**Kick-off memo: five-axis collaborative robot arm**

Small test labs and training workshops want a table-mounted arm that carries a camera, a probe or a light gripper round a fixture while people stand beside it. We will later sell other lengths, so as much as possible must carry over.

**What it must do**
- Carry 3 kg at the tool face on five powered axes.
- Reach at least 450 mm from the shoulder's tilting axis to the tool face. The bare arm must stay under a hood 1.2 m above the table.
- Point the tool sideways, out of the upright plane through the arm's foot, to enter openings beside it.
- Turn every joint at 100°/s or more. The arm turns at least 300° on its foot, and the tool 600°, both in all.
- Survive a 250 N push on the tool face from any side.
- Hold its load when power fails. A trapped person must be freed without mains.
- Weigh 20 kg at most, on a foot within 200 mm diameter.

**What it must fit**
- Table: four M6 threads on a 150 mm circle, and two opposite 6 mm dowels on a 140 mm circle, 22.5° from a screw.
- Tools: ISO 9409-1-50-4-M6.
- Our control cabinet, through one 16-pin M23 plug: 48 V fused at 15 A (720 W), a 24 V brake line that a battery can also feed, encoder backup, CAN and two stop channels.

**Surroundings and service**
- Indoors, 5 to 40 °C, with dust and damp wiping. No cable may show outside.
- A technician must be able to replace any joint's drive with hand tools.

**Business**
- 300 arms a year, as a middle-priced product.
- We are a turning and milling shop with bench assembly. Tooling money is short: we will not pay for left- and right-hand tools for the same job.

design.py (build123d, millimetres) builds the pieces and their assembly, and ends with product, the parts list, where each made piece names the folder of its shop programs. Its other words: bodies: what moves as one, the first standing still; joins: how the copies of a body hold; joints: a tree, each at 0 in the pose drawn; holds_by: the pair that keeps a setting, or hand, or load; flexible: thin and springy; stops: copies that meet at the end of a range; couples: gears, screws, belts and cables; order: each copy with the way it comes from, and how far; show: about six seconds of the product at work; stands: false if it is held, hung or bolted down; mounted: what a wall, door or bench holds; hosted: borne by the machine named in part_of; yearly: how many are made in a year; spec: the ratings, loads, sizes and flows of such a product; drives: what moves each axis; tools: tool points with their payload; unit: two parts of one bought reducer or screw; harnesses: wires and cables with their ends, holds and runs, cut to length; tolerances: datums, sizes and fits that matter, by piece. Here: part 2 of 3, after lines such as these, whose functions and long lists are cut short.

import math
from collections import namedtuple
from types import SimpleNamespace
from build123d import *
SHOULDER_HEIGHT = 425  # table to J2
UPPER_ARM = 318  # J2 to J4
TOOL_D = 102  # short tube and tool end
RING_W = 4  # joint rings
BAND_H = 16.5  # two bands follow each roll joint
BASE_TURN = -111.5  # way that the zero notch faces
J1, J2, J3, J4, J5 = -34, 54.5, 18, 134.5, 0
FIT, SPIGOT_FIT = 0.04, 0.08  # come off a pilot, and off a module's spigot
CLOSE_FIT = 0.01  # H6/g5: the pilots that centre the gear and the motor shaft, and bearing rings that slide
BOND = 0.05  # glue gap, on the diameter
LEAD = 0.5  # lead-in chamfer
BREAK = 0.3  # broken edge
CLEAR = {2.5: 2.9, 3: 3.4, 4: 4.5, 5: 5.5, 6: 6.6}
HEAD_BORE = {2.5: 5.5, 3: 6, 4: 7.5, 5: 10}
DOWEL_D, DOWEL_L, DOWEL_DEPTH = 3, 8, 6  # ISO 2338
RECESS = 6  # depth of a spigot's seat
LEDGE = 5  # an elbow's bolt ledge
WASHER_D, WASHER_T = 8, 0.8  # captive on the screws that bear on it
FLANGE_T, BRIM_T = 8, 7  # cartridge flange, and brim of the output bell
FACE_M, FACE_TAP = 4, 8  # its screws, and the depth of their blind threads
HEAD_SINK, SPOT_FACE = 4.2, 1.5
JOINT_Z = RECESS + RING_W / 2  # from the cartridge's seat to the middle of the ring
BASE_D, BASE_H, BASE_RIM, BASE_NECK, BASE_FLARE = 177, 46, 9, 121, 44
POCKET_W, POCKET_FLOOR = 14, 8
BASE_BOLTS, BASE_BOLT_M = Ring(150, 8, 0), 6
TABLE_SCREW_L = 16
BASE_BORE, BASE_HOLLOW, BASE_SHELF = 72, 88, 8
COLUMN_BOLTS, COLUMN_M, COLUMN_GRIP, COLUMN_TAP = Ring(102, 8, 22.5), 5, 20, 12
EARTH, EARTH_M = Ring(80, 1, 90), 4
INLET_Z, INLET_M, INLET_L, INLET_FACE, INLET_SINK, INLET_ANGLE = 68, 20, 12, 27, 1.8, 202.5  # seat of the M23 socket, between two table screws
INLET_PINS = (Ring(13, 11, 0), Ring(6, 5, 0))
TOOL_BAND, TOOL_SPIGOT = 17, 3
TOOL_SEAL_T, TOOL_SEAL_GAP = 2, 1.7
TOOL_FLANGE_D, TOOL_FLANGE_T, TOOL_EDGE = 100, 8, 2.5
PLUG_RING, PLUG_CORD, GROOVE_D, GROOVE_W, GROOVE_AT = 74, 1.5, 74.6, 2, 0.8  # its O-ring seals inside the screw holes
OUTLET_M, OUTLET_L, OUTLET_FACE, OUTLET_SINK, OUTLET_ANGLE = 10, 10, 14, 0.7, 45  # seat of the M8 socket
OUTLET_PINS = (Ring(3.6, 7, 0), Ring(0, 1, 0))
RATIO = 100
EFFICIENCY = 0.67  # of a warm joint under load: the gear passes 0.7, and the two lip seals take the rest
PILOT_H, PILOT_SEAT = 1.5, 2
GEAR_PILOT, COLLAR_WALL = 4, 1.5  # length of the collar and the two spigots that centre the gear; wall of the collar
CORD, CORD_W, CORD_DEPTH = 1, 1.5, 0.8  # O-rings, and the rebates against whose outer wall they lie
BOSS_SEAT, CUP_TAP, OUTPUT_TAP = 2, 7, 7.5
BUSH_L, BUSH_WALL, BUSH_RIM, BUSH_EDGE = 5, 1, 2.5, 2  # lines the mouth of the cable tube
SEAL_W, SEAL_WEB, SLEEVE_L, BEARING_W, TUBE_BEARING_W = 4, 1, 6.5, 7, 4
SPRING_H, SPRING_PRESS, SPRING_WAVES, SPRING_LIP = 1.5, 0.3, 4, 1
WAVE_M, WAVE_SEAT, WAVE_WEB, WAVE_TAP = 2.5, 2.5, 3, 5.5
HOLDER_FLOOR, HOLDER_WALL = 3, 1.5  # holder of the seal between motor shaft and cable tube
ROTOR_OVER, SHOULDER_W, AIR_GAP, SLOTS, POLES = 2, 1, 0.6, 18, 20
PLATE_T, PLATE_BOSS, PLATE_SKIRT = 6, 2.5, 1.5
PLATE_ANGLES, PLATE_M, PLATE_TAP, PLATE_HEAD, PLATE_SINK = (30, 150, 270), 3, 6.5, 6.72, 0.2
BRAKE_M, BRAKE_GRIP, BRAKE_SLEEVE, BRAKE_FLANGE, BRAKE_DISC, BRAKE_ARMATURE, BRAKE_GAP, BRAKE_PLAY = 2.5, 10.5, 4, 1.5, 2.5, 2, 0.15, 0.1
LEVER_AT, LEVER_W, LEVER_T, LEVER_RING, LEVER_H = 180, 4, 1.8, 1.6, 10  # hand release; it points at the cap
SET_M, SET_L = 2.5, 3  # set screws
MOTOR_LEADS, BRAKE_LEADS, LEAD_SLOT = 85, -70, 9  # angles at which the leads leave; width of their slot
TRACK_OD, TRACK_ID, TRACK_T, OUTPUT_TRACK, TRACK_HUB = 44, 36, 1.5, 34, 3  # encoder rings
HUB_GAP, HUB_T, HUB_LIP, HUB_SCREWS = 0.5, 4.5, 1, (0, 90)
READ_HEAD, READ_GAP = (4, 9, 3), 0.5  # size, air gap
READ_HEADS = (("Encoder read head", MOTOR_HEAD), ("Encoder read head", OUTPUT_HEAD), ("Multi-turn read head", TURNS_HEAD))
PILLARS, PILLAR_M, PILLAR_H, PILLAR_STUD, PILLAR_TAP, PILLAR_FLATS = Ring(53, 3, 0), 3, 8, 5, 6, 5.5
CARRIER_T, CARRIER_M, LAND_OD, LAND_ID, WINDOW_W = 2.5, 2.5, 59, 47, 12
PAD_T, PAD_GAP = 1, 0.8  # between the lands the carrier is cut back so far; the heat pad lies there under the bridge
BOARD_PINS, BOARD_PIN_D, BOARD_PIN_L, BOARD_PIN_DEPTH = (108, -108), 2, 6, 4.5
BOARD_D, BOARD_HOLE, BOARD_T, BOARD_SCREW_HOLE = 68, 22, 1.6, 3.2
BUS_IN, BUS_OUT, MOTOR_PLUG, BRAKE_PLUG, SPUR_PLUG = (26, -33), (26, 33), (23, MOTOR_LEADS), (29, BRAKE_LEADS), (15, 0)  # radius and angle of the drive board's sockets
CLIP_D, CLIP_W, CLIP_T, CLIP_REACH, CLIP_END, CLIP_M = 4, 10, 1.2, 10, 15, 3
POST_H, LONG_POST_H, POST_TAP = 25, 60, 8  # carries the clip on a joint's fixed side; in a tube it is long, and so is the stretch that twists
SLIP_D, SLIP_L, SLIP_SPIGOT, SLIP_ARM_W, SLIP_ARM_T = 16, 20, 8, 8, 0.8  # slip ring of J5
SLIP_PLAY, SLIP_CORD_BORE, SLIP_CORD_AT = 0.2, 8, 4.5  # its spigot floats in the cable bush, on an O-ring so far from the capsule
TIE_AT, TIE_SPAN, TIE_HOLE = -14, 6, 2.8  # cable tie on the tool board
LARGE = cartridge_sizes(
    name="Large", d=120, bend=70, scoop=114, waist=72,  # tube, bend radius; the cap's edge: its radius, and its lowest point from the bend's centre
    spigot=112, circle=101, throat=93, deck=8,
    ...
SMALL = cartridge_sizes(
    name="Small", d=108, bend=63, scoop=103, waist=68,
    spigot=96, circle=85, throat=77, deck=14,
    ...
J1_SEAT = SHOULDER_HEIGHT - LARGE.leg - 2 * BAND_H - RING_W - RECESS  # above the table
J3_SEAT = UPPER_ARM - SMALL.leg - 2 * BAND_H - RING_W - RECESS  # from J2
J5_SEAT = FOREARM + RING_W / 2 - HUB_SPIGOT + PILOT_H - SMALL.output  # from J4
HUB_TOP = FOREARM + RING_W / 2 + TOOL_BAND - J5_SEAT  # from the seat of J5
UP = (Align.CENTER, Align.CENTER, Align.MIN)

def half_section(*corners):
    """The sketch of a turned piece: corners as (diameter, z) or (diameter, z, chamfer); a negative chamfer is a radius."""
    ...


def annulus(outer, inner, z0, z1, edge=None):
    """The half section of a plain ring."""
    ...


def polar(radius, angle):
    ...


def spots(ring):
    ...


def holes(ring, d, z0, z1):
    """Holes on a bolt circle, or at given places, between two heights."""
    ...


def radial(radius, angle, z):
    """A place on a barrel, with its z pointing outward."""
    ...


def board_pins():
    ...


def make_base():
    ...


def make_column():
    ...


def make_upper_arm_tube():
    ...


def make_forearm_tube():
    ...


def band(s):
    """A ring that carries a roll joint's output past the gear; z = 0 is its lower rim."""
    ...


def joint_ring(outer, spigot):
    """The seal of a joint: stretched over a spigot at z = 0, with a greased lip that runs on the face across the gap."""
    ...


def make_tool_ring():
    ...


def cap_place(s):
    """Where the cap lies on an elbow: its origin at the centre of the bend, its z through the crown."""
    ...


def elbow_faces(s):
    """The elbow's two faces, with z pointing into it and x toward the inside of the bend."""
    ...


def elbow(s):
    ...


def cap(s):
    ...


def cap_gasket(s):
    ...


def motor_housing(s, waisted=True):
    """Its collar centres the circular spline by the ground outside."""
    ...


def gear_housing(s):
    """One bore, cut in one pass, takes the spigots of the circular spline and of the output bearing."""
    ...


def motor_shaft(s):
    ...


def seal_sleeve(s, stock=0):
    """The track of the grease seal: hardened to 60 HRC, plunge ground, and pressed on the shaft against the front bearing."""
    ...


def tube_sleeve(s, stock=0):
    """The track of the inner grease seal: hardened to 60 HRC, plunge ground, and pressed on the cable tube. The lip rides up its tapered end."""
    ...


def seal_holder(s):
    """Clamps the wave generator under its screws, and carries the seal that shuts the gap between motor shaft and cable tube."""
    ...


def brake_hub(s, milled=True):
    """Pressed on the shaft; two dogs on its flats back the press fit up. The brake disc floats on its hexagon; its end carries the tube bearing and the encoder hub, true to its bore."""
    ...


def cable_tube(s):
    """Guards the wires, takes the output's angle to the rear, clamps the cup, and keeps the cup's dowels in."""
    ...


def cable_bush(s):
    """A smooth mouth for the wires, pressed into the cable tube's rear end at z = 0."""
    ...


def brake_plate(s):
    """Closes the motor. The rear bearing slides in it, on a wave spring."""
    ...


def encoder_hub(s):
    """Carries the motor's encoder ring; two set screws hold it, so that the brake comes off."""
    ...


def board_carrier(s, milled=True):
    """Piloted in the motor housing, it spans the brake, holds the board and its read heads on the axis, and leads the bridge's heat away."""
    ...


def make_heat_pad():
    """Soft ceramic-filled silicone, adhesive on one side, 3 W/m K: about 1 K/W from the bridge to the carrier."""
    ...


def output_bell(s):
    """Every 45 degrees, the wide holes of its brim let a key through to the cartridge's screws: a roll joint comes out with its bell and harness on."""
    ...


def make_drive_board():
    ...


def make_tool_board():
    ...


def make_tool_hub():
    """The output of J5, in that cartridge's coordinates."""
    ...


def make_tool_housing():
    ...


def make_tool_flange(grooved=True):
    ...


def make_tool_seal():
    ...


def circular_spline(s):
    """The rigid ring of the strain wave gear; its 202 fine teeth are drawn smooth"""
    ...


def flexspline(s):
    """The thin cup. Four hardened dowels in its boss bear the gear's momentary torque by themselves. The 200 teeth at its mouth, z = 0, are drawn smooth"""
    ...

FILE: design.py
def wave_generator(s):
    """z = 0 is the mouth of the cup. The oval cam in its thin ball bearing is drawn round"""
    outer, track, ball, top, web = s.teeth_d - 2.6, 0.82 * s.teeth_d, 0.07 * s.teeth_d, s.spline_w + 1, WAVE_SEAT + WAVE_WEB
    with BuildPart() as cam:
        revolve(half_section((s.shaft, LEAD, BREAK), (outer, LEAD), (outer, top, LEAD), (track + 0.8 * ball, top), (track + 0.8 * ball, top - ball), (track - 0.8 * ball, top - ball),
                             (track - 0.8 * ball, top), (s.dish, top, BREAK), (s.dish, web), (s.tube + 1, web), (s.tube + 1, WAVE_SEAT), (s.shaft, WAVE_SEAT)), Axis.Z)
        with Locations((0, 0, top - 0.9 * ball)):
            with PolarLocations(track / 2, 23):
                Sphere(ball / 2)
        holes(s.wave_bolts, CLEAR[WAVE_M], WAVE_SEAT, web)
    return cam.part


def output_bearing_outer(s):
    bore = s.race_inner + 0.2
    with BuildPart() as ring:
        revolve(half_section((bore, 0), (s.pilot - 3, 0), (s.pilot - 2, -PILOT_H), (s.pilot - 2, -GEAR_PILOT), (s.pilot - CLOSE_FIT, -GEAR_PILOT, BREAK), (s.pilot - CLOSE_FIT, 0),
                             (s.race_d, 0, BREAK), (s.race_d, s.race_w, LEAD), (bore, s.race_w)), Axis.Z)
        holes(s.gear_bolts, CLEAR[s.gear_m], 0, s.race_w)
        holes(s.gear_bolts, HEAD_BORE[s.gear_m], s.race_w - s.gear_sink, s.race_w)
    return ring.part


def output_bearing_inner(s):
    """The output threads end above the rollers' middle plane."""
    top, (pin, length) = s.race_w + s.rise, s.cup_pin
    with BuildPart() as ring:
        revolve(half_section((s.tube, BOSS_SEAT, BREAK), (s.boss + CLOSE_FIT, BOSS_SEAT), (s.boss + CLOSE_FIT, 0, BREAK), (s.race_inner, 0), (s.race_inner, top, BREAK), (s.tube, top)), Axis.Z)
        holes(s.cup_bolts, s.cup_m, BOSS_SEAT, BOSS_SEAT + CUP_TAP)
        holes(s.cup_pins, pin, BOSS_SEAT, BOSS_SEAT - s.boss_t + BREAK + length)
        holes(s.output_bolts, FACE_M, top - OUTPUT_TAP, top)
        holes(s.output_pin, DOWEL_D, top - DOWEL_L / 2, top)
    return ring.part


def stator(s):
    with BuildPart() as stack:
        revolve(annulus(s.stator, s.stator_bore, 0, s.stack), Axis.Z)
        with PolarLocations(s.stator_bore / 2, SLOTS):
            Box(2.4, 1.2, s.stack, align=UP, mode=Mode.SUBTRACT)  # slot mouths
    return stack.part


def windings(s):
    outer, inner = s.stator - 2 * s.stator_rim, s.stator_bore + 2.6
    with BuildPart() as coils:
        for root, end in ((0, -s.winding), (s.stack, s.stack + s.winding)):
            revolve(half_section((inner, root), (outer, root), (outer, end, 1.2), (inner, end, 1.2)), Axis.Z)
            with Locations((0, 0, end)):
                with PolarLocations(s.lead_r, SLOTS, MOTOR_LEADS + 180 / SLOTS):
                    Box(outer - inner, 1, 1.5 * s.winding, mode=Mode.SUBTRACT)  # between the coils
    return coils.part


def rotor(s):
    outer = s.stator_bore - 2 * AIR_GAP
    with BuildPart() as ring:
        revolve(annulus(outer, s.rotor_bore, -ROTOR_OVER, s.stack + ROTOR_OVER), Axis.Z)
        with PolarLocations(outer / 2, POLES):
            Box(5, 0.5, 4 * s.stack, mode=Mode.SUBTRACT)  # between the magnets
    return ring.part


def brake_body(s):
    """Flange, armature, sleeves and coil body of a spring-applied brake; it is screwed on at z = 0 and hangs below."""
    armature = -BRAKE_FLANGE - BRAKE_DISC
    coil = armature - BRAKE_ARMATURE - BRAKE_GAP
    with BuildPart() as brake:
        revolve(annulus(s.brake_d, s.brake_bore, -BRAKE_FLANGE, 0), Axis.Z)
        revolve(annulus(s.brake_d, s.brake_bore, armature - BRAKE_ARMATURE, armature), Axis.Z)
        revolve(annulus(s.brake_d, s.brake_bore, -s.brake_l, coil, BREAK), Axis.Z)
        with Locations(*[(x, y, coil) for x, y in spots(s.brake_bolts)]):
            Cylinder(BRAKE_SLEEVE / 2, -coil, align=UP)
        holes(s.brake_bolts, CLEAR[BRAKE_M], -s.brake_l, 0)
        holes(s.brake_bolts, HEAD_BORE[BRAKE_M], -s.brake_l, -BRAKE_GRIP)
    return brake.part


def brake_disc(s):
    with BuildPart() as disc:
        with BuildSketch(Plane.XY.offset(BRAKE_PLAY - BRAKE_FLANGE - BRAKE_DISC)):
            Circle(s.brake_bolts.circle / 2 - BRAKE_SLEEVE)
        extrude(amount=BRAKE_DISC - 2 * BRAKE_PLAY)
        with BuildSketch():
            Circle((s.corners + BRAKE_PLAY) / 2)
            RegularPolygon((s.hexagon + BOND) / 2, 6, major_radius=False, mode=Mode.INTERSECT)
        extrude(amount=-s.brake_l, mode=Mode.SUBTRACT)
    return disc.part


def brake_lever(s):
    """The brake's hand release: pushed either way, its ring lifts the armature, and the brake's springs bring it back to the middle and hold it there. Its ball ramps are left out"""
    low, ring = BRAKE_PLAY - BRAKE_FLANGE - BRAKE_DISC, s.brake_bolts.circle - BRAKE_SLEEVE - BRAKE_PLAY
    root, knee, tip = ring / 2 - LEVER_RING / 2, s.brake_d / 2 + 3.5, s.plate_d / 2 + LEAD
    with BuildPart() as lever:
        revolve(annulus(ring, ring - 2 * LEVER_RING, low, low + LEVER_T), Axis.Z)
        with BuildSketch(Plane.XZ.rotated((0, 0, LEVER_AT))):
            Polygon((root, low), (knee, low), (knee, -LEVER_H), (tip, -LEVER_H), (tip, low + LEVER_T), (root, low + LEVER_T), align=None)
        extrude(amount=LEVER_W / 2, both=True)
        chamfer(lever.edges().group_by(Axis.Z)[0], LEAD)
    return lever.part


def wave_spring(s):
    """Preloads both motor bearings; its middle plane is z = 0."""
    swing, steps = (SPRING_H + SPRING_PRESS - s.spring_t) / 2, 8 * SPRING_WAVES
    rims = [Edge.make_spline([Vector(*polar(d / 2, 360 * k / steps), swing * math.cos(2 * math.pi * SPRING_WAVES * k / steps) - s.spring_t / 2) for k in range(steps)], periodic=True)
            for d in (s.spring_bore, s.bearing - 0.4)]
    with BuildPart() as spring:
        extrude(Face.make_surface_from_curves(*rims), s.spring_t, dir=(0, 0, 1))
    return spring.part


def plain_ring(outer, inner, width, edge=None):
    with BuildPart() as ring:
        revolve(annulus(outer, inner, 0, width, edge), Axis.Z)
    return ring.part


def raceway(d, width):
    """Corners of the groove in which a bearing's balls run, upward; the row of balls is drawn as one ring"""
    return [(d, 0.3 * width), (d - 1, 0.4 * width), (d - 1, 0.6 * width), (d, 0.7 * width)]


def inner_ring(bore, outer, width):
    land = bore + 0.32 * (outer - bore)
    with BuildPart() as ring:
        revolve(half_section((bore, 0, BREAK), (land, 0, BREAK), *raceway(land, width), (land, width, BREAK), (bore, width, BREAK)), Axis.Z)
    return ring.part


def outer_ring(bore, outer, width):
    """With the balls and shields, which stand back from both faces."""
    shield, race = bore + 0.32 * (outer - bore) + 0.2, outer - 0.32 * (outer - bore)
    with BuildPart() as ring:
        revolve(half_section((shield, BREAK), (race, BREAK), (race, 0), (outer, 0, BREAK), (outer, width, BREAK), (race, width), (race, width - BREAK), (shield, width - BREAK),
                             *reversed(raceway(shield, width))), Axis.Z)
    return ring.part


def shaft_seal(track, outer):
    """Its open side faces the grease, at +z."""
    with BuildPart() as seal:
        revolve(half_section((track + 1, 0), (outer, 0, BREAK), (outer, SEAL_W), (outer - 2, SEAL_W), (outer - 2, 1), (track + 2.6, 1), (track + 1.8, SEAL_W - LEAD),
                             (track, SEAL_W - LEAD), (track, SEAL_W - 1)), Axis.Z)
    return seal.part


def o_ring(bore, cord):
    with BuildPart() as ring:
        Torus((bore + cord) / 2, cord / 2)
    return ring.part


def track_screws(radius):
    """The places of an output encoder ring's set screws."""
    return [radial(radius, angle, -SET_M / 2 - BOND) for angle in HUB_SCREWS]


def output_track(s):
    """The output encoder's magnet ring, with its face at z = 0; its hub bears on the tube bearing's inner ring."""
    hub, top = s.tube + 2 * SET_L, s.tube_bearing_z - s.track_z
    with BuildPart() as ring:
        revolve(half_section((s.tube, -TRACK_HUB), (hub, -TRACK_HUB), (hub, 0), (OUTPUT_TRACK, 0), (OUTPUT_TRACK, TRACK_T - LEAD), (s.tube + 2, TRACK_T - LEAD), (s.tube + 2, top),
                             (s.tube, top, BREAK)), Axis.Z)
        with Locations(*track_screws(0)):
            holes([(0, 0)], SET_M, 0, hub)
    return ring.part


def make_slip_ring():
    """The capsule with its brushes. Its torque arm reaches to the post, whose top is z = 0."""
    reach = PILLARS.circle / 2
    with BuildPart() as capsule:
        revolve(half_section((0, -SLIP_L), (SLIP_D, -SLIP_L, LEAD), (SLIP_D, SLIP_ARM_T), (0, SLIP_ARM_T)), Axis.Z)
        with BuildSketch():
            with Locations((reach / 2, 0)):
                SlotCenterToCenter(reach, SLIP_ARM_W)
        extrude(amount=SLIP_ARM_T)
        holes([(reach, 0)], CLEAR[PILLAR_M], 0, SLIP_ARM_T)
        holes([(0, 0)], SMALL.bore - 2 * BUSH_WALL - SLIP_PLAY / 2, -SLIP_L, -SLIP_L / 2)
    return capsule.part


def make_slip_ring_rotor():
    """Its spigot floats in the cable bush, which turns it through an O-ring."""
    bore, end, cord = SMALL.bore - 2 * BUSH_WALL, -SLIP_L - SLIP_SPIGOT, -SLIP_L - SLIP_CORD_AT
    d = bore - SLIP_PLAY
    with BuildPart() as drum:
        revolve(half_section((0, end), (d, end, LEAD), (d, -SLIP_L / 2 - BOND), (0, -SLIP_L / 2 - BOND)), Axis.Z)
        revolve(annulus(bore, bore - 2 * CORD_DEPTH, cord - CORD_W / 2, cord + CORD_W / 2), Axis.Z, mode=Mode.SUBTRACT)
    return drum.part


def make_read_head():
    with BuildPart() as head:
        Box(*READ_HEAD, align=UP)
        chamfer(head.edges().group_by(Axis.Z)[-1], LEAD)
    return head.part


def standoff(height, thread):
    with BuildPart() as pillar:
        with BuildSketch():
            RegularPolygon(PILLAR_FLATS / 2, 6, major_radius=False, rotation=30)
        extrude(amount=height)
        with Locations((0, 0, -PILLAR_STUD)):
            Cylinder(PILLAR_M / 2, PILLAR_STUD, align=UP)
        holes([(0, 0)], PILLAR_M, height - thread, height)
    return pillar.part


def make_cable_clip():
    """A P-clip, drawn shut: the wires run along x, and the screw stands at +y."""
    middle = CLIP_D / 2 + CLIP_T
    with BuildPart() as clip:
        with BuildSketch(Plane.YZ):
            Rectangle(CLIP_END, 2 * CLIP_T, align=Align.MIN)
            with Locations((0, middle)):
                Circle(middle)
                Circle(CLIP_D / 2, mode=Mode.SUBTRACT)
        extrude(amount=CLIP_W / 2, both=True)
        fillet(clip.edges().filter_by(Axis.Z).group_by(Axis.Y)[-1], 0.4 * CLIP_W)
        holes([(0, CLIP_REACH)], CLEAR[CLIP_M], 0, 2 * CLIP_T)
    return clip.part


def panel_socket(thread, length, collar, nose, reach, pins):
    """A round screw-in socket; its collar seats on z = 0."""
    with BuildPart() as socket:
        revolve(half_section((0, -length), (thread, -length, LEAD), (thread, 0), (nose, 0), (nose, reach, LEAD), (nose - 2, reach), (nose - 2, 3), (0, 3)), Axis.Z)
        with BuildSketch():
            RegularPolygon(collar / 2, 6)
        extrude(amount=3)
        with Locations(*[(x, y, 3) for ring in pins for x, y in spots(ring)]):
            Cylinder(thread / 40, reach - 4, align=UP)
    return socket.part


def make_base_socket():
    return panel_socket(INLET_M, INLET_L, INLET_FACE - 1, 23, 18, INLET_PINS)  # M23


def make_tool_socket():
    return panel_socket(OUTLET_M, OUTLET_L, OUTLET_FACE - 1, 9.5, 7, OUTLET_PINS)  # M8, IEC 61076-2-104


HEAD_D = {2.5: 4.5, 3: 5.5, 4: 7, 5: 8.5}
KEY = {2.5: 2, 3: 2.5, 4: 3, 5: 4}


def screw(head, m, length, top, key, depth):
    with BuildPart() as body:
        revolve(half_section((0, -length), (m, -length, 0.12 * m), *head, (0, top)), Axis.Z)
        with BuildSketch(Plane.XY.offset(top)):
            RegularPolygon(key / 2, 6, major_radius=False)
        extrude(amount=-depth, mode=Mode.SUBTRACT)
    return body.part


def cap_screw(m, length):
    """ISO 4762."""
    return screw([(m, 0), (HEAD_D[m], 0), (HEAD_D[m], m, 0.1 * m)], m, length, m, KEY[m], 0.55 * m)


def washer_screw(m, length):
    """A socket head with a captive washer, which bears on z = 0."""
    head = [(m, 0), (WASHER_D, 0), (WASHER_D, WASHER_T), (HEAD_D[m], WASHER_T), (HEAD_D[m], WASHER_T + m, 0.1 * m)]
    return screw(head, m, length - WASHER_T, WASHER_T + m, KEY[m], 0.55 * m)


def make_set_screw():
    """ISO 4026."""
    return screw([(SET_M, 0)], SET_M, SET_L, 0, 1.3, 1.2)


def button_screw(m, length):
    """ISO 7380."""
    head, top, key = {6: (10.5, 3.3, 4)}[m]
    return screw([(m, 0), (head, 0), (head, top, -0.8 * top)], m, length, top, key, 0.6 * top)


def countersunk_screw(length):
    """ISO 10642 M3."""
    return screw([(PLATE_M, (PLATE_M - PLATE_HEAD) / 2), (PLATE_HEAD, 0)], PLATE_M, length, 0, 2, 1.3)


def make_dowel(d=DOWEL_D, length=DOWEL_L):
    with BuildPart() as pin:
        Cylinder(d / 2, length, align=UP)
        chamfer(pin.edges().filter_by(GeomType.CIRCLE), d / 10)
    return pin.part


# ================================================================ the made pieces that come in both sizes
def make_large_band():
    return band(LARGE)


def make_small_band():
    return band(SMALL)


def make_large_joint_ring():
    return joint_ring(LARGE.d, LARGE.spigot)


def make_small_joint_ring():
    return joint_ring(SMALL.d, SMALL.spigot)


def make_large_elbow():
    return elbow(LARGE)


def make_small_elbow():
    return elbow(SMALL)


def make_large_cap():
    return cap(LARGE)


def make_small_cap():
    return cap(SMALL)


def make_large_cap_gasket():
    return cap_gasket(LARGE)


def make_small_cap_gasket():
    return cap_gasket(SMALL)


def make_large_motor_housing():
    return motor_housing(LARGE)


def make_small_motor_housing():
    return motor_housing(SMALL)


def make_large_gear_housing():
    return gear_housing(LARGE)


def make_small_gear_housing():
    return gear_housing(SMALL)


def make_large_motor_shaft():
    return motor_shaft(LARGE)


def make_small_motor_shaft():
    return motor_shaft(SMALL)


def make_large_cable_tube():
    return cable_tube(LARGE)


def make_small_cable_tube():
    return cable_tube(SMALL)


def make_large_brake_plate():
    return brake_plate(LARGE)


def make_small_brake_plate():
    return brake_plate(SMALL)


def make_large_encoder_hub():
    return encoder_hub(LARGE)


def make_small_encoder_hub():
    return encoder_hub(SMALL)


def make_large_seal_sleeve():
    return seal_sleeve(LARGE)


def make_small_seal_sleeve():
    return seal_sleeve(SMALL)


def make_large_tube_sleeve():
    return tube_sleeve(LARGE)


def make_small_tube_sleeve():
    return tube_sleeve(SMALL)


def make_large_seal_holder():
    return seal_holder(LARGE)


def make_small_seal_holder():
    return seal_holder(SMALL)


def make_large_brake_hub():
    return brake_hub(LARGE)


def make_small_brake_hub():
    return brake_hub(SMALL)


def make_large_cable_bush():
    return cable_bush(LARGE)


def make_small_cable_bush():
    return cable_bush(SMALL)


def make_large_board_carrier():
    return board_carrier(LARGE)


def make_small_board_carrier():
    return board_carrier(SMALL)


def make_large_output_bell():
    return output_bell(LARGE)


def make_small_output_bell():
    return output_bell(SMALL)


# ================================================================ where everything lies
FLIP = Rot(180, 0, 0)
GROUND = Pos(0, 0, TABLE_SCREW_L - POCKET_FLOOR) * Rot(0, 0, BASE_TURN)  # the table's top; its screws end at z = 0
SHOULDER = GROUND * Pos(0, 0, SHOULDER_HEIGHT) * Rot(0, 0, J1 - 90)  # the first elbow; J2 is its x
ARM = SHOULDER * Pos(2 * LARGE.bend, 0, 0) * Rot(J2, 0, 0) * Rot(0, 0, 180)  # z along the sloping tube
WRIST = ARM * Pos(0, 0, UPPER_ARM) * Rot(0, 0, J3)  # the third elbow; J4 is its x
FORE = WRIST * Pos(2 * SMALL.bend, 0, 0) * Rot(-J4, 0, 0) * Rot(0, 0, 180)  # z along the short tube
HUB = FORE * Pos(0, 0, J5_SEAT) * Rot(0, 0, J5)
TOOL = HUB * Pos(0, 0, HUB_TOP + TOOL_BAND)

# seat: the cartridge's place; out: that of its output; limit, speed: degrees; rated, peak: N m
Drive = namedtuple("Drive", "name size on moves seat out pose limit speed rated peak")
DRIVES = [
    Drive("J1", LARGE, "ground", "shoulder", GROUND * Pos(0, 0, J1_SEAT), SHOULDER * Pos(0, 0, J1_SEAT - SHOULDER_HEIGHT), J1, 180, 120, 60, 140),
    Drive("J2", LARGE, "shoulder", "upper arm", SHOULDER * elbow_faces(LARGE)[1] * Pos(0, 0, RECESS) * FLIP, ARM * FLIP * elbow_faces(LARGE)[1] * Pos(0, 0, -RECESS - RING_W), J2, 135, 120, 60, 140),
    Drive("J3", SMALL, "upper arm", "elbow", ARM * Pos(0, 0, J3_SEAT), WRIST * Pos(0, 0, J3_SEAT - UPPER_ARM), J3, 180, 180, 20, 50),
    Drive("J4", SMALL, "elbow", "forearm", WRIST * elbow_faces(SMALL)[1] * Pos(0, 0, RECESS) * FLIP, FORE * FLIP * elbow_faces(SMALL)[1] * Pos(0, 0, -RECESS - RING_W), -J4, 150, 180, 20, 50),
    Drive("J5", SMALL, "forearm", "tool", FORE * Pos(0, 0, J5_SEAT), HUB, J5, 360, 180, 20, 50),
]

PLACES, BODIES, JOINS, ORDER = {}, {"ground": []}, [], []


def point(place, x=0, y=0, z=0):
    return [round(v, 3) for v in (place * Pos(x, y, z)).position]


def way(place, x=0, y=0, z=0):
    return [round(v, 6) for v in ((place * Pos(x, y, z)).position - place.position).normalized()]


def copy(piece, body, place):
    """Lists one more copy of a piece, and gives its name."""
    PLACES.setdefault(piece, []).append(place)
    BODIES.setdefault(body, []).append(f"{piece}-{len(PLACES[piece])}")
    return BODIES[body][-1]


def put(copies, place, side, travel):
    """A step of assembly along the z of a place."""
    return {"put": [copies] if isinstance(copies, str) else copies, "from": way(place, z=side), "travel": travel}


def group(name, steps, place, side, travel):
    return [{"group": name, "steps": steps}, put("@" + name, place, side, travel)]


def screws(piece, body, place, ring, z, side=1, travel=None):
    """The step that sets a circle of screws, with their heads on that side."""
    return put([copy(piece, body, place * Pos(x, y, z) * Rot(90 - 90 * side, 0, 0)) for x, y in spots(ring)], place, side, travel or int(piece.rpartition("x")[2]) + 1)


def dowel(body, place, ring, z, into, side=1):
    """The step that presses a dowel half into a face at z."""
    pin = copy("Dowel", body, place * Pos(*spots(ring)[0], z - DOWEL_L / 2))
    JOINS.append([pin, into, "press"])
    return put(pin, place, side, DOWEL_L)


def dowelled(piece, body, place, ring, z):
    """The steps that give a piece its dowel on the bench, where an anvil backs it."""
    return [{"put": [piece]}, dowel(body, place, ring, z, piece)]


def pins(piece, body, place, places, z, into, side):
    """The step that presses dowels in, with their lower ends at z."""
    own = [copy(piece, body, place * Pos(x, y, z)) for x, y in places]
    JOINS.extend([pin, into, "press"] for pin in own)
    return put(own, place, side, 10)


def set_screws(body, tips):
    """The steps that drive set screws in, until their tips bear at these places."""
    return [put(copy("Set screw M2.5x3", body, tip * Pos(0, 0, SET_L)), tip, 1, 12) for tip in tips]


def pillars(body, place, z):
    return put([copy("Pillar", body, place * Rot(0, 0, k * 360 / PILLARS.count) * Pos(PILLARS.circle / 2, 0, z)) for k in range(PILLARS.count)], place, 1, PILLAR_H)


def fit_cartridge(drive, post=POST_H, lever=False, slip_ring=False):
    """Builds a cartridge on the bench and lowers it into its seat. No press force passes through a bearing's balls."""
    s, at, fixed, fast, slow = drive.size, drive.seat, drive.on, drive.name + " rotor", drive.moves
    own = lambda piece, body, z=0: copy(f"{s.name} {piece}", body, (drive.out if body == slow else at) * Pos(0, 0, z))
    front, rear = lambda c, travel=20: put(c, at, 1, travel), lambda c, travel=70: put(c, at, -1, travel)
    c = SimpleNamespace(housing=own("motor housing", fixed), shaft=own("motor shaft", fast), sleeve=own("seal sleeve", fast, s.front_top), plate=own("brake plate", fixed),
                        brake_hub=own("brake hub", fast), hub=own("encoder hub", fast), tube=own("cable tube", slow), bush=own("cable bush", slow, s.tube_end), carrier=own("board carrier", fixed),
                        seal=own("shaft seal", fixed, s.seal_top - SEAL_W), stator=own("stator", fixed, s.stack_z), windings=own("motor windings", fixed, s.stack_z), rotor=own("rotor", fast, s.stack_z),
                        wave=own("wave generator", fast, s.deck), cup=own("flexspline", slow, s.deck), race=own("output bearing inner ring", slow, s.race_z), brake=own("brake", fixed, s.plate_z),
                        holder=own("seal holder", fast), tube_seal=own("tube seal", fast, s.tube_seal_z), tube_sleeve=own("tube sleeve", slow, s.tube_sleeve_z),
                        motor_track=copy("Motor encoder ring", fast, at * Pos(0, 0, s.track_z)), output_track=own("output encoder ring", slow, s.track_z),
                        board=copy("Drive board", fixed, at * Pos(0, 0, s.board_z) * FLIP), lever=own("brake lever", drive.name + " release", s.plate_z) if lever else None, post=post)
    first, second = ([own("shaft bearing outer ring", fixed, z - BEARING_W), own("shaft bearing inner ring", fast, z - BEARING_W)] for z in (s.front_top, s.rear_top))
    third = [own("tube bearing outer ring", fast, s.tube_bearing_z), own("tube bearing inner ring", slow, s.tube_bearing_z)]
    heads = [copy(piece, fixed, at * Rot(0, 0, angle) * Pos(radius, 0, s.board_z)) for piece, (radius, angle) in READ_HEADS]
    pad = copy("Heat pad", fixed, at * Pos(0, 0, s.board_z + (PAD_GAP - PAD_T) / 2))
    JOINS.extend([a, b, "press"] for a, b in ((c.seal, c.housing), (first[1], c.shaft), (c.sleeve, c.shaft), (second[1], c.shaft), (c.brake_hub, c.shaft), (third[0], c.brake_hub),
                                              (c.tube_seal, c.holder), (c.tube_sleeve, c.tube), (c.bush, c.tube)))
    JOINS.extend([a, b, "glue"] for a, b in ((c.stator, c.housing), (c.rotor, c.shaft), (c.motor_track, c.hub), (pad, c.carrier)))
    JOINS.extend([head, c.board, "solder"] for head in heads)
    post_at, *screws_at = (at * Pos(x, y, s.board_z - BOARD_T) * FLIP for x, y in spots(PILLARS))
    c.pillar = copy("Clip post" if post == POST_H else "Long clip post", fixed, post_at)
    if slip_ring:
        c.rear_at = post_at * Pos(-PILLARS.circle / 2, 0, post)
        c.rear, c.drum = copy("Slip ring", fixed, c.rear_at), copy("Slip ring rotor", slow, c.rear_at)
        cord = copy("Slip ring O-ring", slow, c.rear_at * Pos(0, 0, -SLIP_L - SLIP_CORD_AT))
        JOINS.extend([cord, other, "press"] for other in (c.drum, c.bush))
        on_post = [*group("slip ring", [{"put": [c.rear, c.drum]}, front(cord, 10)], at, -1, 10), rear(copy("Screw M3x6", fixed, post_at * Pos(0, 0, post + SLIP_ARM_T)), 10)]
    else:
        c.rear_at = post_at * Pos(-CLIP_REACH, 0, post) * Rot(0, 0, -90)
        c.rear = copy("Cable clip", fixed, c.rear_at)
        on_post = [rear(c.rear, 10), rear(copy("Screw M3x8", fixed, post_at * Pos(0, 0, post + 2 * CLIP_T)), 10)]
    steps = [
        {"put": [c.housing]}, rear([c.stator, c.windings]),
        *group(drive.name + " motor shaft", [{"put": [c.shaft]}, rear(c.rotor), front(first), front(c.sleeve), rear(second),
                                             *group(drive.name + " brake hub", [{"put": [c.brake_hub]}, rear(third, 15)], at, -1, 15)], at, -1, 70),
        rear(own("wave spring", fixed, s.plate_z + SPRING_LIP + SPRING_H / 2)), rear(c.plate),
        *[put(copy("Countersunk screw M3x8", fixed, place), place, 1, 10) for place in (at * radial(s.barrel / 2 - PLATE_SINK, angle, s.plate_z + PLATE_T / 2) for angle in PLATE_ANGLES)],
        front(c.seal), front(c.wave), front(c.holder), screws("Screw M2.5x10", fast, at, s.wave_bolts, s.holder_z + HOLDER_FLOOR), front(c.tube_seal),
        front(own("O-ring", fixed, s.deck - CORD_DEPTH / 2)), front(own("circular spline", fixed, s.deck)),
        front(own("O-ring", fixed, s.spline_top + CORD_DEPTH / 2)), front(own("gear housing", fixed)), front(own("O-ring", fixed, s.race_z - CORD_DEPTH / 2)),
        *group(drive.name + " output", [{"put": [own("output bearing outer ring", fixed, s.race_z), c.race]}, dowel(slow, drive.out, s.output_pin, s.output, c.race),
                                        pins(f"{s.name} cup dowel", slow, drive.out, spots(s.cup_pins), s.cup_top - s.boss_t + BREAK, c.race, -1), rear(c.cup),
                                        *group(drive.name + " cable tube", [{"put": [c.tube]}, rear(c.tube_sleeve, 95)], at, -1, 70),
                                        screws("Screw M5x16" if s is LARGE else "Screw M3x12", slow, drive.out, s.cup_bolts, s.cup_top - s.boss_t - s.cup_m, -1)], at, 1, 120),
        screws("Screw M4x45" if s is LARGE else "Screw M3x40", fixed, at, s.gear_bolts, s.race_top - s.gear_sink),
        rear([c.brake, own("brake disc", fast, s.plate_z), *[c.lever] * lever]), screws("Screw M2.5x16", fixed, at, s.brake_bolts, s.plate_z - BRAKE_GRIP, -1),
        *group(drive.name + " encoder hub", [{"put": [c.hub]}, rear(c.motor_track, 10)], at, -1, 20),
        *set_screws(fast, [at * radial(s.hub_seat / 2 - FIT / 4, angle, s.track_top + HUB_T / 2) for angle in HUB_SCREWS]),
        rear(c.output_track, 20), *set_screws(slow, [drive.out * Pos(0, 0, s.track_z) * tip for tip in track_screws((s.tube - CLOSE_FIT) / 2)]), rear(c.bush, 10),
        *group(drive.name + " carrier", [{"put": [c.carrier]}, pins("Board dowel", fixed, at, board_pins(), s.board_z + BOARD_PIN_DEPTH - BOARD_PIN_L, c.carrier, -1)], at, -1, 35),
        screws("Screw M2.5x8", fixed, at, s.carrier_bolts, s.plate_z - CARRIER_T, -1), rear(pad, 10),
        *group(drive.name + " board", [{"put": [c.board]}, front(heads)], at, -1, 20),
        rear([copy("Screw M3x6", fixed, place) for place in screws_at], 10), rear(c.pillar, 10), *on_post,
        dowel(fixed, at, s.face_pin, 0, c.housing, -1)]
    ORDER.extend(group(drive.name + " cartridge", steps, at, 1, 105 + post))
    return c


def fit_bell(drive, c, side):
    """Joint ring, output bell, and the clip that leads the wires off toward that side."""
    s, out, body = drive.size, drive.out, drive.moves
    ring, c.bell = copy(f"{s.name} joint ring", drive.on, drive.seat * Pos(0, 0, RECESS)), copy(f"{s.name} output bell", body, out)
    c.clip_at = out * Rot(0, 0, 90 - 90 * side) * Pos(s.clip_r, 0, s.crown)
    c.clip, c.clip_screw = copy("Cable clip", body, c.clip_at), copy("Screw M3x8", body, c.clip_at * Pos(0, CLIP_REACH, 2 * CLIP_T))
    ORDER.extend([put(ring, out, 1, 60), *group(drive.name + " bell", dowelled(c.bell, body, out, s.face_pin, 2 * JOINT_Z), out, 1, 60),
                  screws("Screw M4x10", body, out, s.output_bolts, s.crown - SPOT_FACE), put(c.clip, out, 1, 10), put(c.clip_screw, out, 1, 10)])


def fit_roll_joint(drive):
    """A cartridge in a tube's end, two bands, and the elbow that they carry."""
    s, out, body, low = drive.size, drive.out, drive.moves, RECESS + RING_W
    c = fit_cartridge(drive, post=LONG_POST_H)
    ORDER.append(screws("Screw M4x10", drive.on, drive.seat, s.tube_bolts, FLANGE_T - HEAD_SINK))
    fit_bell(drive, c, -1)
    for name, z in (("first", low), ("second", low + BAND_H)):
        ring = copy(f"{s.name} band", body, out * Pos(0, 0, z))
        ORDER.extend(group(f"{drive.name} {name} band", dowelled(ring, body, out, s.face_pin, z + BAND_H + RECESS), out, 1, 60))
    c.elbow = copy(f"{s.name} elbow", body, out * Pos(0, 0, low + 2 * BAND_H + s.leg))
    ORDER.extend([put(c.elbow, out, 1, 40), screws("Washer screw M4x45", body, out, s.face_bolts, low + 2 * BAND_H + RECESS + LEDGE)])
    return c


def fit_pitch_joint(drive, tube, link):
    """A cartridge in an elbow, and the next elbow with its tube."""
    s, out, body = drive.size, drive.out, drive.moves
    c = fit_cartridge(drive, lever=True)
    ORDER.append(screws("Washer screw M4x12", drive.on, drive.seat, s.face_bolts, -LEDGE, -1, s.d))
    fit_bell(drive, c, 1)
    tube, c.elbow = copy(tube, body, link), copy(f"{s.name} elbow", body, link * FLIP)
    ORDER.extend(group(body + " link", [{"put": [tube]}, dowel(body, link, s.face_pin, s.leg - RECESS, tube, -1), put(c.elbow, link, -1, 20),
                                       screws("Washer screw M4x12", body, link, s.face_bolts, s.leg - RECESS - LEDGE, -1)], out, 1, 70))
    ORDER.append(screws("Washer screw M4x12", body, out, s.face_bolts, 2 * JOINT_Z + LEDGE))
    return c

def fit_base():
    seat, inlet = BASE_H - RECESS, GROUND * radial(LARGE.d / 2 - INLET_SINK, INLET_ANGLE, INLET_Z)
    base = copy("Base", "ground", GROUND)
    ORDER.extend([{"put": [base]}, dowel("ground", GROUND, LARGE.face_pin, seat, base),
                  put(copy("Column", "ground", GROUND), GROUND, 1, 20), screws("Screw M5x30", "ground", GROUND, COLUMN_BOLTS, seat - COLUMN_GRIP, -1),
                  put(copy("Base socket", "ground", inlet), inlet, 1, 20), screws("Earth screw M4x8", "ground", GROUND, EARTH, seat - BASE_SHELF, -1),
                  screws("Table screw M6x16", "ground", GROUND, BASE_BOLTS._replace(count=4), POCKET_FLOOR, travel=BASE_H)])


def fit_tool_end(drive):
    s, housing_at = SMALL, HUB * Pos(0, 0, HUB_TOP)
    outlet = housing_at * radial(TOOL_D / 2 - OUTLET_SINK, OUTLET_ANGLE, TOOL_BAND / 2)
    c = fit_cartridge(drive, slip_ring=True)
    hub, housing, flange = copy("Tool hub", "tool", HUB), copy("Tool housing", "tool", housing_at), copy("Tool flange", "tool", TOOL)
    ring = copy("Tool ring", "tool", HUB * Pos(0, 0, HUB_TOP - TOOL_BAND) * FLIP)
    seal = copy("Tool seal", "tool", TOOL * Pos(0, 0, (TOOL_SEAL_GAP - TOOL_SEAL_T) / 2))
    cord = copy("Flange O-ring", "tool", TOOL * Pos(0, 0, -GROOVE_AT - GROOVE_W / 2))
    ORDER.extend([screws("Screw M4x10", drive.on, drive.seat, s.tube_bolts, FLANGE_T - HEAD_SINK),
                  *group("hub", [*dowelled(hub, "tool", HUB, s.face_pin, HUB_TOP - TOOL_SPIGOT), put(ring, HUB, -1, 10)], HUB, 1, 20),
                  screws("Screw M4x10", "tool", HUB, s.output_bolts, s.crown - SPOT_FACE),
                  pillars("tool", HUB, s.crown), put(copy("Tool board", "tool", HUB * Pos(0, 0, s.crown + PILLAR_H)), HUB, 1, 20),
                  screws("Screw M3x6", "tool", HUB, PILLARS, s.crown + PILLAR_H + BOARD_T),
                  *group("housing", dowelled(housing, "tool", TOOL, s.face_pin, 0), HUB, 1, 20), put(copy("Tool socket", "tool", outlet), outlet, 1, 15),
                  *group("flange", [{"put": [flange]}, put(cord, HUB, -1, 10), put(seal, HUB, -1, 10)], HUB, 1, 20), screws("Screw M4x30", "tool", TOOL, s.face_bolts, TOOL_FLANGE_T - HEAD_SINK)])
    return c


def fit_cap(drive, c):
    s = drive.size
    place = PLACES[f"{s.name} elbow"][int(c.elbow[-1]) - 1] * cap_place(s)
    gasket, cover = copy(f"{s.name} cap gasket", drive.moves, place), copy(f"{s.name} cap", drive.moves, place)
    JOINS.extend([[gasket, c.elbow, "glue"], [cover, c.elbow, "snap"]])
    ORDER.extend([put(gasket, place, 1, 70), put(cover, place, 1, 80)])


fit_base()
FITTED = [fit_roll_joint(DRIVES[0]), fit_pitch_joint(DRIVES[1], "Upper arm tube", ARM), fit_roll_joint(DRIVES[2]), fit_pitch_joint(DRIVES[3], "Forearm tube", FORE), fit_tool_end(DRIVES[4])]
for pair in zip(DRIVES[:4], FITTED):
    fit_cap(*pair)


# ================================================================ wiring
# Rail +48V, fused 15 A: from the cabinet through the base socket, and on from drive board to drive board through the hollow joints, on three wires a pole.
# The cabinet's chopper and resistor take the braking energy at 52 V; 200 uF on each drive board take its bridge's ripple.
# Rail VBRAKE, 24 V, fused 2 A: from the cabinet by the same way. Each brake hangs between it and its own board's switch, by its two leads to J4.
# Whichever of the two opens, the coil empties into a 30 V clamp, and the brake closes in about 20 ms.
# Rail VBAT, 3.6 V, 50 uA: from the cabinet's encoder battery by the same way, also with the mains off. It keeps each joint's turn counter running, so +180 and -180 never read alike.
# A counter that has lost it says so; J1 and J3 then move only once the lay of their wires has been confirmed.
# Rail FUSED, 48 V, 1 A: behind each drive board's fuse. It feeds that board's +12V (gates, 0.1 A) and +3V3 (logic and encoders, 0.2 A), and through the slip ring of J5 the tool board.
# Rail +24V, 0.5 A: stepped down on the tool board, for the tool socket and that board's +3V3.
# Each motor: the bridge of its own drive board, by its three leads to J3, a plug for 15 A. With the joint's losses, J1 and J2 take 5.9 A rms at rated torque and 13.7 A at peak,
# the others 3.3 and 8.2 A; a peak lasts 2 s at most, and draws 10 A or 6 A from the rail at full speed. Both encoders of a joint: read heads soldered under its board.
# The stop button is on the cabinet. Its safety relay cuts VBRAKE at once, while the motors still hold. Its delayed contacts open STO1 and STO2 0.1 s later
# (24 V, isolated, with the return STO0; tried singly at each start), of which either cuts every bridge.
# With the drives dead, the cabinet's hold-to-run button feeds VBRAKE alone from a battery: the logic wakes on it, and opens the brake that is chosen.
BUS = [*[(pin, "+48V", "AWG22 PTFE flex red") for pin in (1, 2, 3)], *[(pin, "GND", "AWG22 PTFE flex black") for pin in (8, 9, 10)], (4, "VBRAKE", "AWG24 PTFE flex blue"),
       (6, "STO1", "AWG26 PTFE flex orange"), (13, "STO2", "AWG26 PTFE flex violet"), (11, "STO0", "AWG26 PTFE flex white"), (7, "VBAT", "AWG26 PTFE flex pink")]
CAN = [(5, "CANH", "yellow"), (12, "CANL", "green")]
BUS_AMPS, BRAKE_AMPS, TOOL_AMPS = (13.5, 9.7, 6, 4.1, 2.2), (1.5, 1.1, 0.75, 0.5, 0.25), 0.3
SPUR = [("+48V", "red"), ("GND", "black"), ("CANH", "yellow"), ("CANL", "green")]
TOOL_WIRES = [("AI1", "white"), ("AI2", "brown"), ("DI1", "green"), ("DI2", "yellow"), ("+24V", "grey"), ("DO1", "pink"), ("DO2", "blue"), ("GND", "red")]  # DIN 47100
PLUG_H, LOOP_H, TIE_ON_POST = 20, 32, (28, -13)  # behind a drive board: a bus plug, the loop of its wires, and their radius and angle at a long post
BASE_LEAD, EARTH_LEAD, TOOL_LEAD, MOTOR_LEAD, BRAKE_LEAD, SPUR_LEAD = 280, 85, 26, 82, 45, 55  # free lengths
TO_REAR_CLIP, THROUGH_JOINT, FROM_POST = (60, 25, 60, 25), (258, 224, 238, 204, 126), 38
TO_NEXT_BOARD = (62, 220, 52, 52, 8)  # the leads of J1 and J3 let these cartridges be drawn out of their tubes and unplugged


def behind(drive, place, height):
    """A point behind a drive board, at a radius and angle."""
    return point(drive.seat, *polar(*place), drive.size.board_z - height)


def bus(start, k):
    """What runs into the board of drive k: fine-stranded wires that lie loose and parallel, so that they twist either way alike, and the CAN pair."""
    amps = {"+48V": round(BUS_AMPS[k] / 3, 1), "GND": round((BUS_AMPS[k] + BRAKE_AMPS[k]) / 3, 1), "VBRAKE": BRAKE_AMPS[k]}
    return {"wires": [[net, f"{start}.{pin}", f"in.{pin}", wire if k else wire.replace("AWG22", "AWG20"), amps.get(net, 0.05)] for pin, net, wire in BUS],
            "cables": [{"kind": "2x0.14 twisted pair robot cable, PTFE flex", "d": 1.7, "from": start, "to": "in", "cores": [[net, str(pin), str(pin), colour, 0.05] for pin, net, colour in CAN]}]}


def tied(drive, c):
    """The service loop of a roll joint is tied to the long post before it reaches its plug."""
    return {"tie": c.pillar, "at": behind(drive, TIE_ON_POST, c.post - 10), "along": way(drive.seat, z=1)}


def socket_pins(back, rings):
    return {str(k): point(back, x, y) for k, (x, y) in enumerate((spot for ring in rings for spot in spots(ring)), 1)}


def base_harness():
    """Soldered to the socket on the bench, and fed in through its hole."""
    back, lines = GROUND * radial(LARGE.d / 2 - INLET_SINK - INLET_L, INLET_ANGLE, INLET_Z), bus("socket", 0)
    slack = [point(GROUND, *polar(28, INLET_ANGLE + 220 + 75 * k), INLET_Z + 15 + 24 * k) for k in range(4)]
    lines["wires"].append(["PE", "socket.14", "earth.1", "AWG18 PTFE green-yellow"])
    return {"name": "Base", "after": "Base socket-1",
            "ends": {"socket": {"on": "Base socket-1", "by": "solder", "at": point(back), "out": way(back, z=-1), "pins": socket_pins(back, INLET_PINS)},
                     "earth": {"on": "Earth screw M4x8-1", "by": "ring M4", "at": point(GROUND, *spots(EARTH)[0], BASE_H - RECESS - BASE_SHELF), "out": way(GROUND, y=-1), "row": [0, 0, -1],
                               "after": "Earth screw M4x8-1"},
                     "in": {"board": FITTED[0].board, "ref": "J1", "fitted_in_place": True}},
            "holds": {"post": tied(DRIVES[0], FITTED[0])},
            "runs": [{"via": ["socket", BASE_LEAD, *slack, "post"], "cover": "braid"}, ["post", FROM_POST, "in"], ["socket", EARTH_LEAD, "earth"]], **lines}


def clipped(clip, place):
    return {"by": clip, "at": point(place, z=CLIP_D / 2 + CLIP_T), "along": way(place, x=1), "after": clip}


def joint_harness(k):
    """From a drive board through its own joint to the next board. It is held on both sides of the joint, and its far housing goes on after threading."""
    drive, c, s = DRIVES[k], FITTED[k], DRIVES[k].size
    deep = drive.moves == "upper arm"  # the other boards are plugged through an elbow's opening
    far = {"board": FITTED[k + 1].board, **({} if deep else {"after": f"@{DRIVES[k + 1].name} cartridge"})}
    slack = [point(ARM, *polar(38, 150 - 55 * n), 55 + 11 * n) for n in range(4)]
    run = ["out", TO_REAR_CLIP[k], "fixed", THROUGH_JOINT[k], behind(drive, (16, -50), c.post + 5), behind(drive, (7, -80), c.post + 1), point(drive.seat, z=s.tube_end - BUSH_RIM), point(drive.seat, z=s.crown),
           point(c.clip_at, 12 - s.clip_r, 0, 7), "turning"]
    holds, onward = {"fixed": clipped(c.rear, c.rear_at), "turning": clipped(c.clip, c.clip_at)}, [["turning", TO_NEXT_BOARD[k], behind(DRIVES[k + 1], BUS_IN, LOOP_H), "in"]]
    if deep:
        holds["post"] = tied(DRIVES[k + 1], FITTED[k + 1])
        onward = [{"via": ["turning", TO_NEXT_BOARD[k], *slack, "post"], "cover": "braid"}, ["post", FROM_POST, "in"]]
    return {"name": drive.name + " bus", "after": c.rear,
            "ends": {"out": {"board": c.board, "ref": "J2", "keyed": "clipped so short that it reaches only J2"}, "in": {**far, "ref": "J1", "fitted_in_place": True}},
            "holds": holds, "runs": [run, *onward], **bus("out", k + 1)}


def slip_ring_leads(drive, c):
    """No wire twists in J5, so it does not matter in which of its two turns it wakes."""
    brushes = {"on": c.rear, "by": "lead", "at": point(c.rear_at, z=SLIP_ARM_T), "out": way(c.rear_at, z=1), "row": way(c.rear_at, y=1)}
    drum = {"on": c.drum, "by": "lead", "at": point(c.rear_at, z=-SLIP_L - SLIP_SPIGOT), "out": way(c.rear_at, z=-1), "row": way(c.rear_at, y=1)}
    tie = {"tie": "Tool board-1", "at": point(HUB, TIE_AT, 0, SMALL.crown + PILLAR_H + BOARD_T + 1.5), "along": way(HUB, x=1), "after": "Tool board-1"}
    wires = lambda plus: [[plus if pin == 1 else net, f"ring.{pin}", f"plug.{pin}", "AWG26 PTFE " + colour, TOOL_AMPS] for pin, (net, colour) in enumerate(SPUR, 1)]
    return [{"name": "J5 spur", "after": c.rear, "ends": {"ring": brushes, "plug": {"board": c.board, "ref": "J5"}},
             "runs": [{"via": ["ring", SPUR_LEAD, behind(drive, (8, 30), POST_H + 14), behind(drive, (16, 30), POST_H), "plug"], "cover": "twisted"}], "wires": wires("FUSED")},
            {"name": "J5 bus", "after": c.rear, "ends": {"ring": drum, "plug": {"board": "Tool board-1", "ref": "J1", "after": "Tool board-1", "fitted_in_place": True}}, "holds": {"tie": tie},
             "runs": [{"via": ["ring", THROUGH_JOINT[-1], point(drive.seat, z=SMALL.deck), point(drive.seat, z=SMALL.crown), "tie", TO_NEXT_BOARD[-1], "plug"], "cover": "twisted"}], "wires": wires("+48V")}]


def phase_amps(drive, torque):
    """What the motor takes, rms, for so many N m at the joint."""
    return round(drive.size.amps * torque / (drive.size.torque * RATIO * EFFICIENCY), 1)


def coil_leads(drive, c):
    """The leads of motor and brake leave by the carrier's windows, and go round the board's edge."""
    s, at, edge = drive.size, drive.seat, BOARD_D / 2 + 2.2
    motor = {"on": c.windings, "by": "lead", "at": point(at, *polar(s.lead_r, MOTOR_LEADS), s.stack_z - s.winding), "out": way(at, z=-1), "row": way(at, *polar(1, MOTOR_LEADS - 90))}
    brake = {"on": c.brake, "by": "lead", "at": point(at, *polar(s.brake_d / 2, BRAKE_LEADS), s.brake_z + 6), "out": way(at, *polar(1, BRAKE_LEADS), -1), "row": way(at, *polar(1, BRAKE_LEADS - 90))}
    return [{"name": drive.name + " motor", "after": f"@{drive.name} board", "ends": {"coils": motor, "plug": {"board": c.board, "ref": "J3", "fitted_in_place": True}},
             "runs": [["coils", MOTOR_LEAD, point(at, *polar(s.brake_d / 2 + 3, MOTOR_LEADS), s.plate_z), point(at, *polar(s.brake_d / 2 + 5, MOTOR_LEADS), s.brake_z),
                       behind(drive, (edge, MOTOR_LEADS), 0), behind(drive, (edge, MOTOR_LEADS), PLUG_H),
                       behind(drive, (30, MOTOR_LEADS), LOOP_H - 3), "plug"]],
             "wires": [[net, f"coils.{pin}", f"plug.{pin}", f"AWG{s.lead_awg} PTFE {colour}", phase_amps(drive, drive.rated)] for pin, (net, colour) in enumerate(zip("UVW", ("brown", "black", "grey")), 1)]},
            {"name": drive.name + " brake", "after": f"@{drive.name} board", "ends": {"coil": brake, "plug": {"board": c.board, "ref": "J4"}},
             "runs": [["coil", BRAKE_LEAD, behind(drive, (edge, BRAKE_LEADS), BOARD_T), behind(drive, (32, BRAKE_LEADS), PLUG_H - 4), "plug"]],
             "wires": [["VBRAKE", "coil.1", "plug.1", "AWG24 PTFE red", 0.4], ["BRAKE", "coil.2", "plug.2", "AWG24 PTFE blue", 0.4]]}]


def tool_harness():
    back = HUB * radial(TOOL_D / 2 - OUTLET_SINK - OUTLET_L, OUTLET_ANGLE, HUB_TOP + TOOL_BAND / 2)
    return {"name": "Tool", "after": "Tool socket-1",
            "ends": {"socket": {"on": "Tool socket-1", "by": "lead", "at": point(back), "out": way(back, z=-1), "pins": socket_pins(back, OUTLET_PINS)},
                     "plug": {"board": "Tool board-1", "ref": "J2", "fitted_in_place": True}},
            "runs": [["socket", TOOL_LEAD, "plug"]], "wires": [[net, f"socket.{pin}", f"plug.{pin}", "AWG26 PTFE " + colour, 0.5] for pin, (net, colour) in enumerate(TOOL_WIRES, 1)]}


def placed(piece, shape):
    return [place * shape for place in PLACES[piece]]


if __name__ == "__main__":
    assembly = Compound(children=[
        *placed("Base", make_base()),  # Base
        *placed("Column", make_column()),  # Column
        *placed("Upper arm tube", make_upper_arm_tube()),  # Upper arm tube
        *placed("Forearm tube", make_forearm_tube()),  # Forearm tube
        *placed("Tool hub", make_tool_hub()),  # Tool hub
        *placed("Tool housing", make_tool_housing()),  # Tool housing
        *placed("Tool flange", make_tool_flange()),  # Tool flange
        *placed("Tool ring", make_tool_ring()),  # Tool ring
        *placed("Tool seal", make_tool_seal()),  # Tool seal
        *placed("Flange O-ring", o_ring(PLUG_RING, PLUG_CORD)),  # Flange O-ring
        *placed("Drive board", make_drive_board()),  # Drive board
        *placed("Tool board", make_tool_board()),  # Tool board
        *placed("Heat pad", make_heat_pad()),  # Heat pad
        *placed("Large elbow", make_large_elbow()),  # Large elbow
        *placed("Large cap", make_large_cap()),  # Large cap
        *placed("Large cap gasket", make_large_cap_gasket()),  # Large cap gasket
        *placed("Large band", make_large_band()),  # Large band
        *placed("Large joint ring", make_large_joint_ring()),  # Large joint ring
        *placed("Large output bell", make_large_output_bell()),  # Large output bell
        *placed("Large motor housing", make_large_motor_housing()),  # Large motor housing
        *placed("Large gear housing", make_large_gear_housing()),  # Large gear housing
        *placed("Large brake plate", make_large_brake_plate()),  # Large brake plate
        *placed("Large motor shaft", make_large_motor_shaft()),  # Large motor shaft
        *placed("Large cable tube", make_large_cable_tube()),  # Large cable tube
        *placed("Large encoder hub", make_large_encoder_hub()),  # Large encoder hub
        *placed("Large seal sleeve", make_large_seal_sleeve()),  # Large seal sleeve
        *placed("Large tube sleeve", make_large_tube_sleeve()),  # Large tube sleeve
        *placed("Large seal holder", make_large_seal_holder()),  # Large seal holder
        *placed("Large brake hub", make_large_brake_hub()),  # Large brake hub
        *placed("Large cable bush", make_large_cable_bush()),  # Large cable bush
        *placed("Large board carrier", make_large_board_carrier()),  # Large board carrier
        *placed("Large circular spline", circular_spline(LARGE)),  # Large circular spline
        *placed("Large flexspline", flexspline(LARGE)),  # Large flexspline
        *placed("Large cup dowel", make_dowel(*LARGE.cup_pin)),  # Large cup dowel
        *placed("Large wave generator", wave_generator(LARGE)),  # Large wave generator
        *placed("Large output bearing outer ring", output_bearing_outer(LARGE)),  # Large output bearing outer ring
        *placed("Large output bearing inner ring", output_bearing_inner(LARGE)),  # Large output bearing inner ring
        *placed("Large stator", stator(LARGE)),  # Large stator
        *placed("Large motor windings", windings(LARGE)),  # Large motor windings
        *placed("Large rotor", rotor(LARGE)),  # Large rotor
        *placed("Large brake", brake_body(LARGE)),  # Large brake
        *placed("Large brake disc", brake_disc(LARGE)),  # Large brake disc
        *placed("Large brake lever", brake_lever(LARGE)),  # Large brake lever
        *placed("Large shaft bearing outer ring", outer_ring(LARGE.shaft, LARGE.bearing, BEARING_W)),  # Large shaft bearing outer ring
        *placed("Large shaft bearing inner ring", inner_ring(LARGE.shaft, LARGE.bearing, BEARING_W)),  # Large shaft bearing inner ring
        *placed("Large tube bearing outer ring", outer_ring(LARGE.tube, LARGE.tube_bearing, TUBE_BEARING_W)),  # Large tube bearing outer ring
        *placed("Large tube bearing inner ring", inner_ring(LARGE.tube, LARGE.tube_bearing, TUBE_BEARING_W)),  # Large tube bearing inner ring
        *placed("Large wave spring", wave_spring(LARGE)),  # Large wave spring
        *placed("Large shaft seal", shaft_seal(LARGE.sleeve, LARGE.seal)),  # Large shaft seal
        *placed("Large tube seal", shaft_seal(LARGE.tube_sleeve, LARGE.tube_seal)),  # Large tube seal
        *placed("Large O-ring", o_ring(LARGE.rebate - 2 * CORD, CORD)),  # Large O-ring
        *placed("Large output encoder ring", output_track(LARGE)),  # Large output encoder ring
        *placed("Small elbow", make_small_elbow()),  # Small elbow
        *placed("Small cap", make_small_cap()),  # Small cap
        *placed("Small cap gasket", make_small_cap_gasket()),  # Small cap gasket
        *placed("Small band", make_small_band()),  # Small band
        *placed("Small joint ring", make_small_joint_ring()),  # Small joint ring
        *placed("Small output bell", make_small_output_bell()),  # Small output bell
        *placed("Small motor housing", make_small_motor_housing()),  # Small motor housing
        *placed("Small gear housing", make_small_gear_housing()),  # Small gear housing
        *placed("Small brake plate", make_small_brake_plate()),  # Small brake plate
        *placed("Small motor shaft", make_small_motor_shaft()),  # Small motor shaft
        *placed("Small cable tube", make_small_cable_tube()),  # Small cable tube
        *placed("Small encoder hub", make_small_encoder_hub()),  # Small encoder hub
        *placed("Small seal sleeve", make_small_seal_sleeve()),  # Small seal sleeve
        *placed("Small tube sleeve", make_small_tube_sleeve()),  # Small tube sleeve
        *placed("Small seal holder", make_small_seal_holder()),  # Small seal holder
        *placed("Small brake hub", make_small_brake_hub()),  # Small brake hub
        *placed("Small cable bush", make_small_cable_bush()),  # Small cable bush
        *placed("Small board carrier", make_small_board_carrier()),  # Small board carrier
        *placed("Small circular spline", circular_spline(SMALL)),  # Small circular spline
        *placed("Small flexspline", flexspline(SMALL)),  # Small flexspline
        *placed("Small cup dowel", make_dowel(*SMALL.cup_pin)),  # Small cup dowel
        *placed("Small wave generator", wave_generator(SMALL)),  # Small wave generator
        *placed("Small output bearing outer ring", output_bearing_outer(SMALL)),  # Small output bearing outer ring
        *placed("Small output bearing inner ring", output_bearing_inner(SMALL)),  # Small output bearing inner ring
        *placed("Small stator", stator(SMALL)),  # Small stator
        *placed("Small motor windings", windings(SMALL)),  # Small motor windings
        *placed("Small rotor", rotor(SMALL)),  # Small rotor
        *placed("Small brake", brake_body(SMALL)),  # Small brake
        *placed("Small brake disc", brake_disc(SMALL)),  # Small brake disc
        *placed("Small brake lever", brake_lever(SMALL)),  # Small brake lever
        *placed("Small shaft bearing outer ring", outer_ring(SMALL.shaft, SMALL.bearing, BEARING_W)),  # Small shaft bearing outer ring
        *placed("Small shaft bearing inner ring", inner_ring(SMALL.shaft, SMALL.bearing, BEARING_W)),  # Small shaft bearing inner ring
        *placed("Small tube bearing outer ring", outer_ring(SMALL.tube, SMALL.tube_bearing, TUBE_BEARING_W)),  # Small tube bearing outer ring
        *placed("Small tube bearing inner ring", inner_ring(SMALL.tube, SMALL.tube_bearing, TUBE_BEARING_W)),  # Small tube bearing inner ring
        *placed("Small wave spring", wave_spring(SMALL)),  # Small wave spring
        *placed("Small shaft seal", shaft_seal(SMALL.sleeve, SMALL.seal)),  # Small shaft seal
        *placed("Small tube seal", shaft_seal(SMALL.tube_sleeve, SMALL.tube_seal)),  # Small tube seal
        *placed("Small O-ring", o_ring(SMALL.rebate - 2 * CORD, CORD)),  # Small O-ring
        *placed("Small output encoder ring", output_track(SMALL)),  # Small output encoder ring
        *placed("Motor encoder ring", plain_ring(TRACK_OD, TRACK_ID, TRACK_T)),  # Motor encoder ring
        *placed("Encoder read head", make_read_head()),  # Encoder read head
        *placed("Multi-turn read head", make_read_head()),  # Multi-turn read head
        *placed("Pillar", standoff(PILLAR_H, PILLAR_TAP)),  # Pillar
        *placed("Clip post", standoff(POST_H, POST_TAP)),  # Clip post
        *placed("Long clip post", standoff(LONG_POST_H, POST_TAP)),  # Long clip post
        *placed("Slip ring", make_slip_ring()),  # Slip ring
        *placed("Slip ring rotor", make_slip_ring_rotor()),  # Slip ring rotor
        *placed("Slip ring O-ring", o_ring(SLIP_CORD_BORE, CORD)),  # Slip ring O-ring
        *placed("Cable clip", make_cable_clip()),  # Cable clip
        *placed("Base socket", make_base_socket()),  # Base socket
        *placed("Tool socket", make_tool_socket()),  # Tool socket
        *placed("Dowel", make_dowel()),  # Dowel
        *placed("Board dowel", make_dowel(BOARD_PIN_D, BOARD_PIN_L)),  # Board dowel
        *placed("Set screw M2.5x3", make_set_screw()),  # Set screw M2.5x3
        *placed("Screw M2.5x8", cap_screw(2.5, 8)),  # Screw M2.5x8
        *placed("Screw M2.5x10", cap_screw(2.5, 10)),  # Screw M2.5x10
        *placed("Screw M2.5x16", cap_screw(2.5, 16)),  # Screw M2.5x16
        *placed("Screw M3x6", cap_screw(3, 6)),  # Screw M3x6
        *placed("Screw M3x8", cap_screw(3, 8)),  # Screw M3x8
        *placed("Screw M3x12", cap_screw(3, 12)),  # Screw M3x12
        *placed("Screw M3x40", cap_screw(3, 40)),  # Screw M3x40
        *placed("Screw M4x10", cap_screw(4, 10)),  # Screw M4x10
        *placed("Screw M4x30", cap_screw(4, 30)),  # Screw M4x30
        *placed("Screw M4x45", cap_screw(4, 45)),  # Screw M4x45
        *placed("Screw M5x16", cap_screw(5, 16)),  # Screw M5x16
        *placed("Screw M5x30", cap_screw(5, 30)),  # Screw M5x30
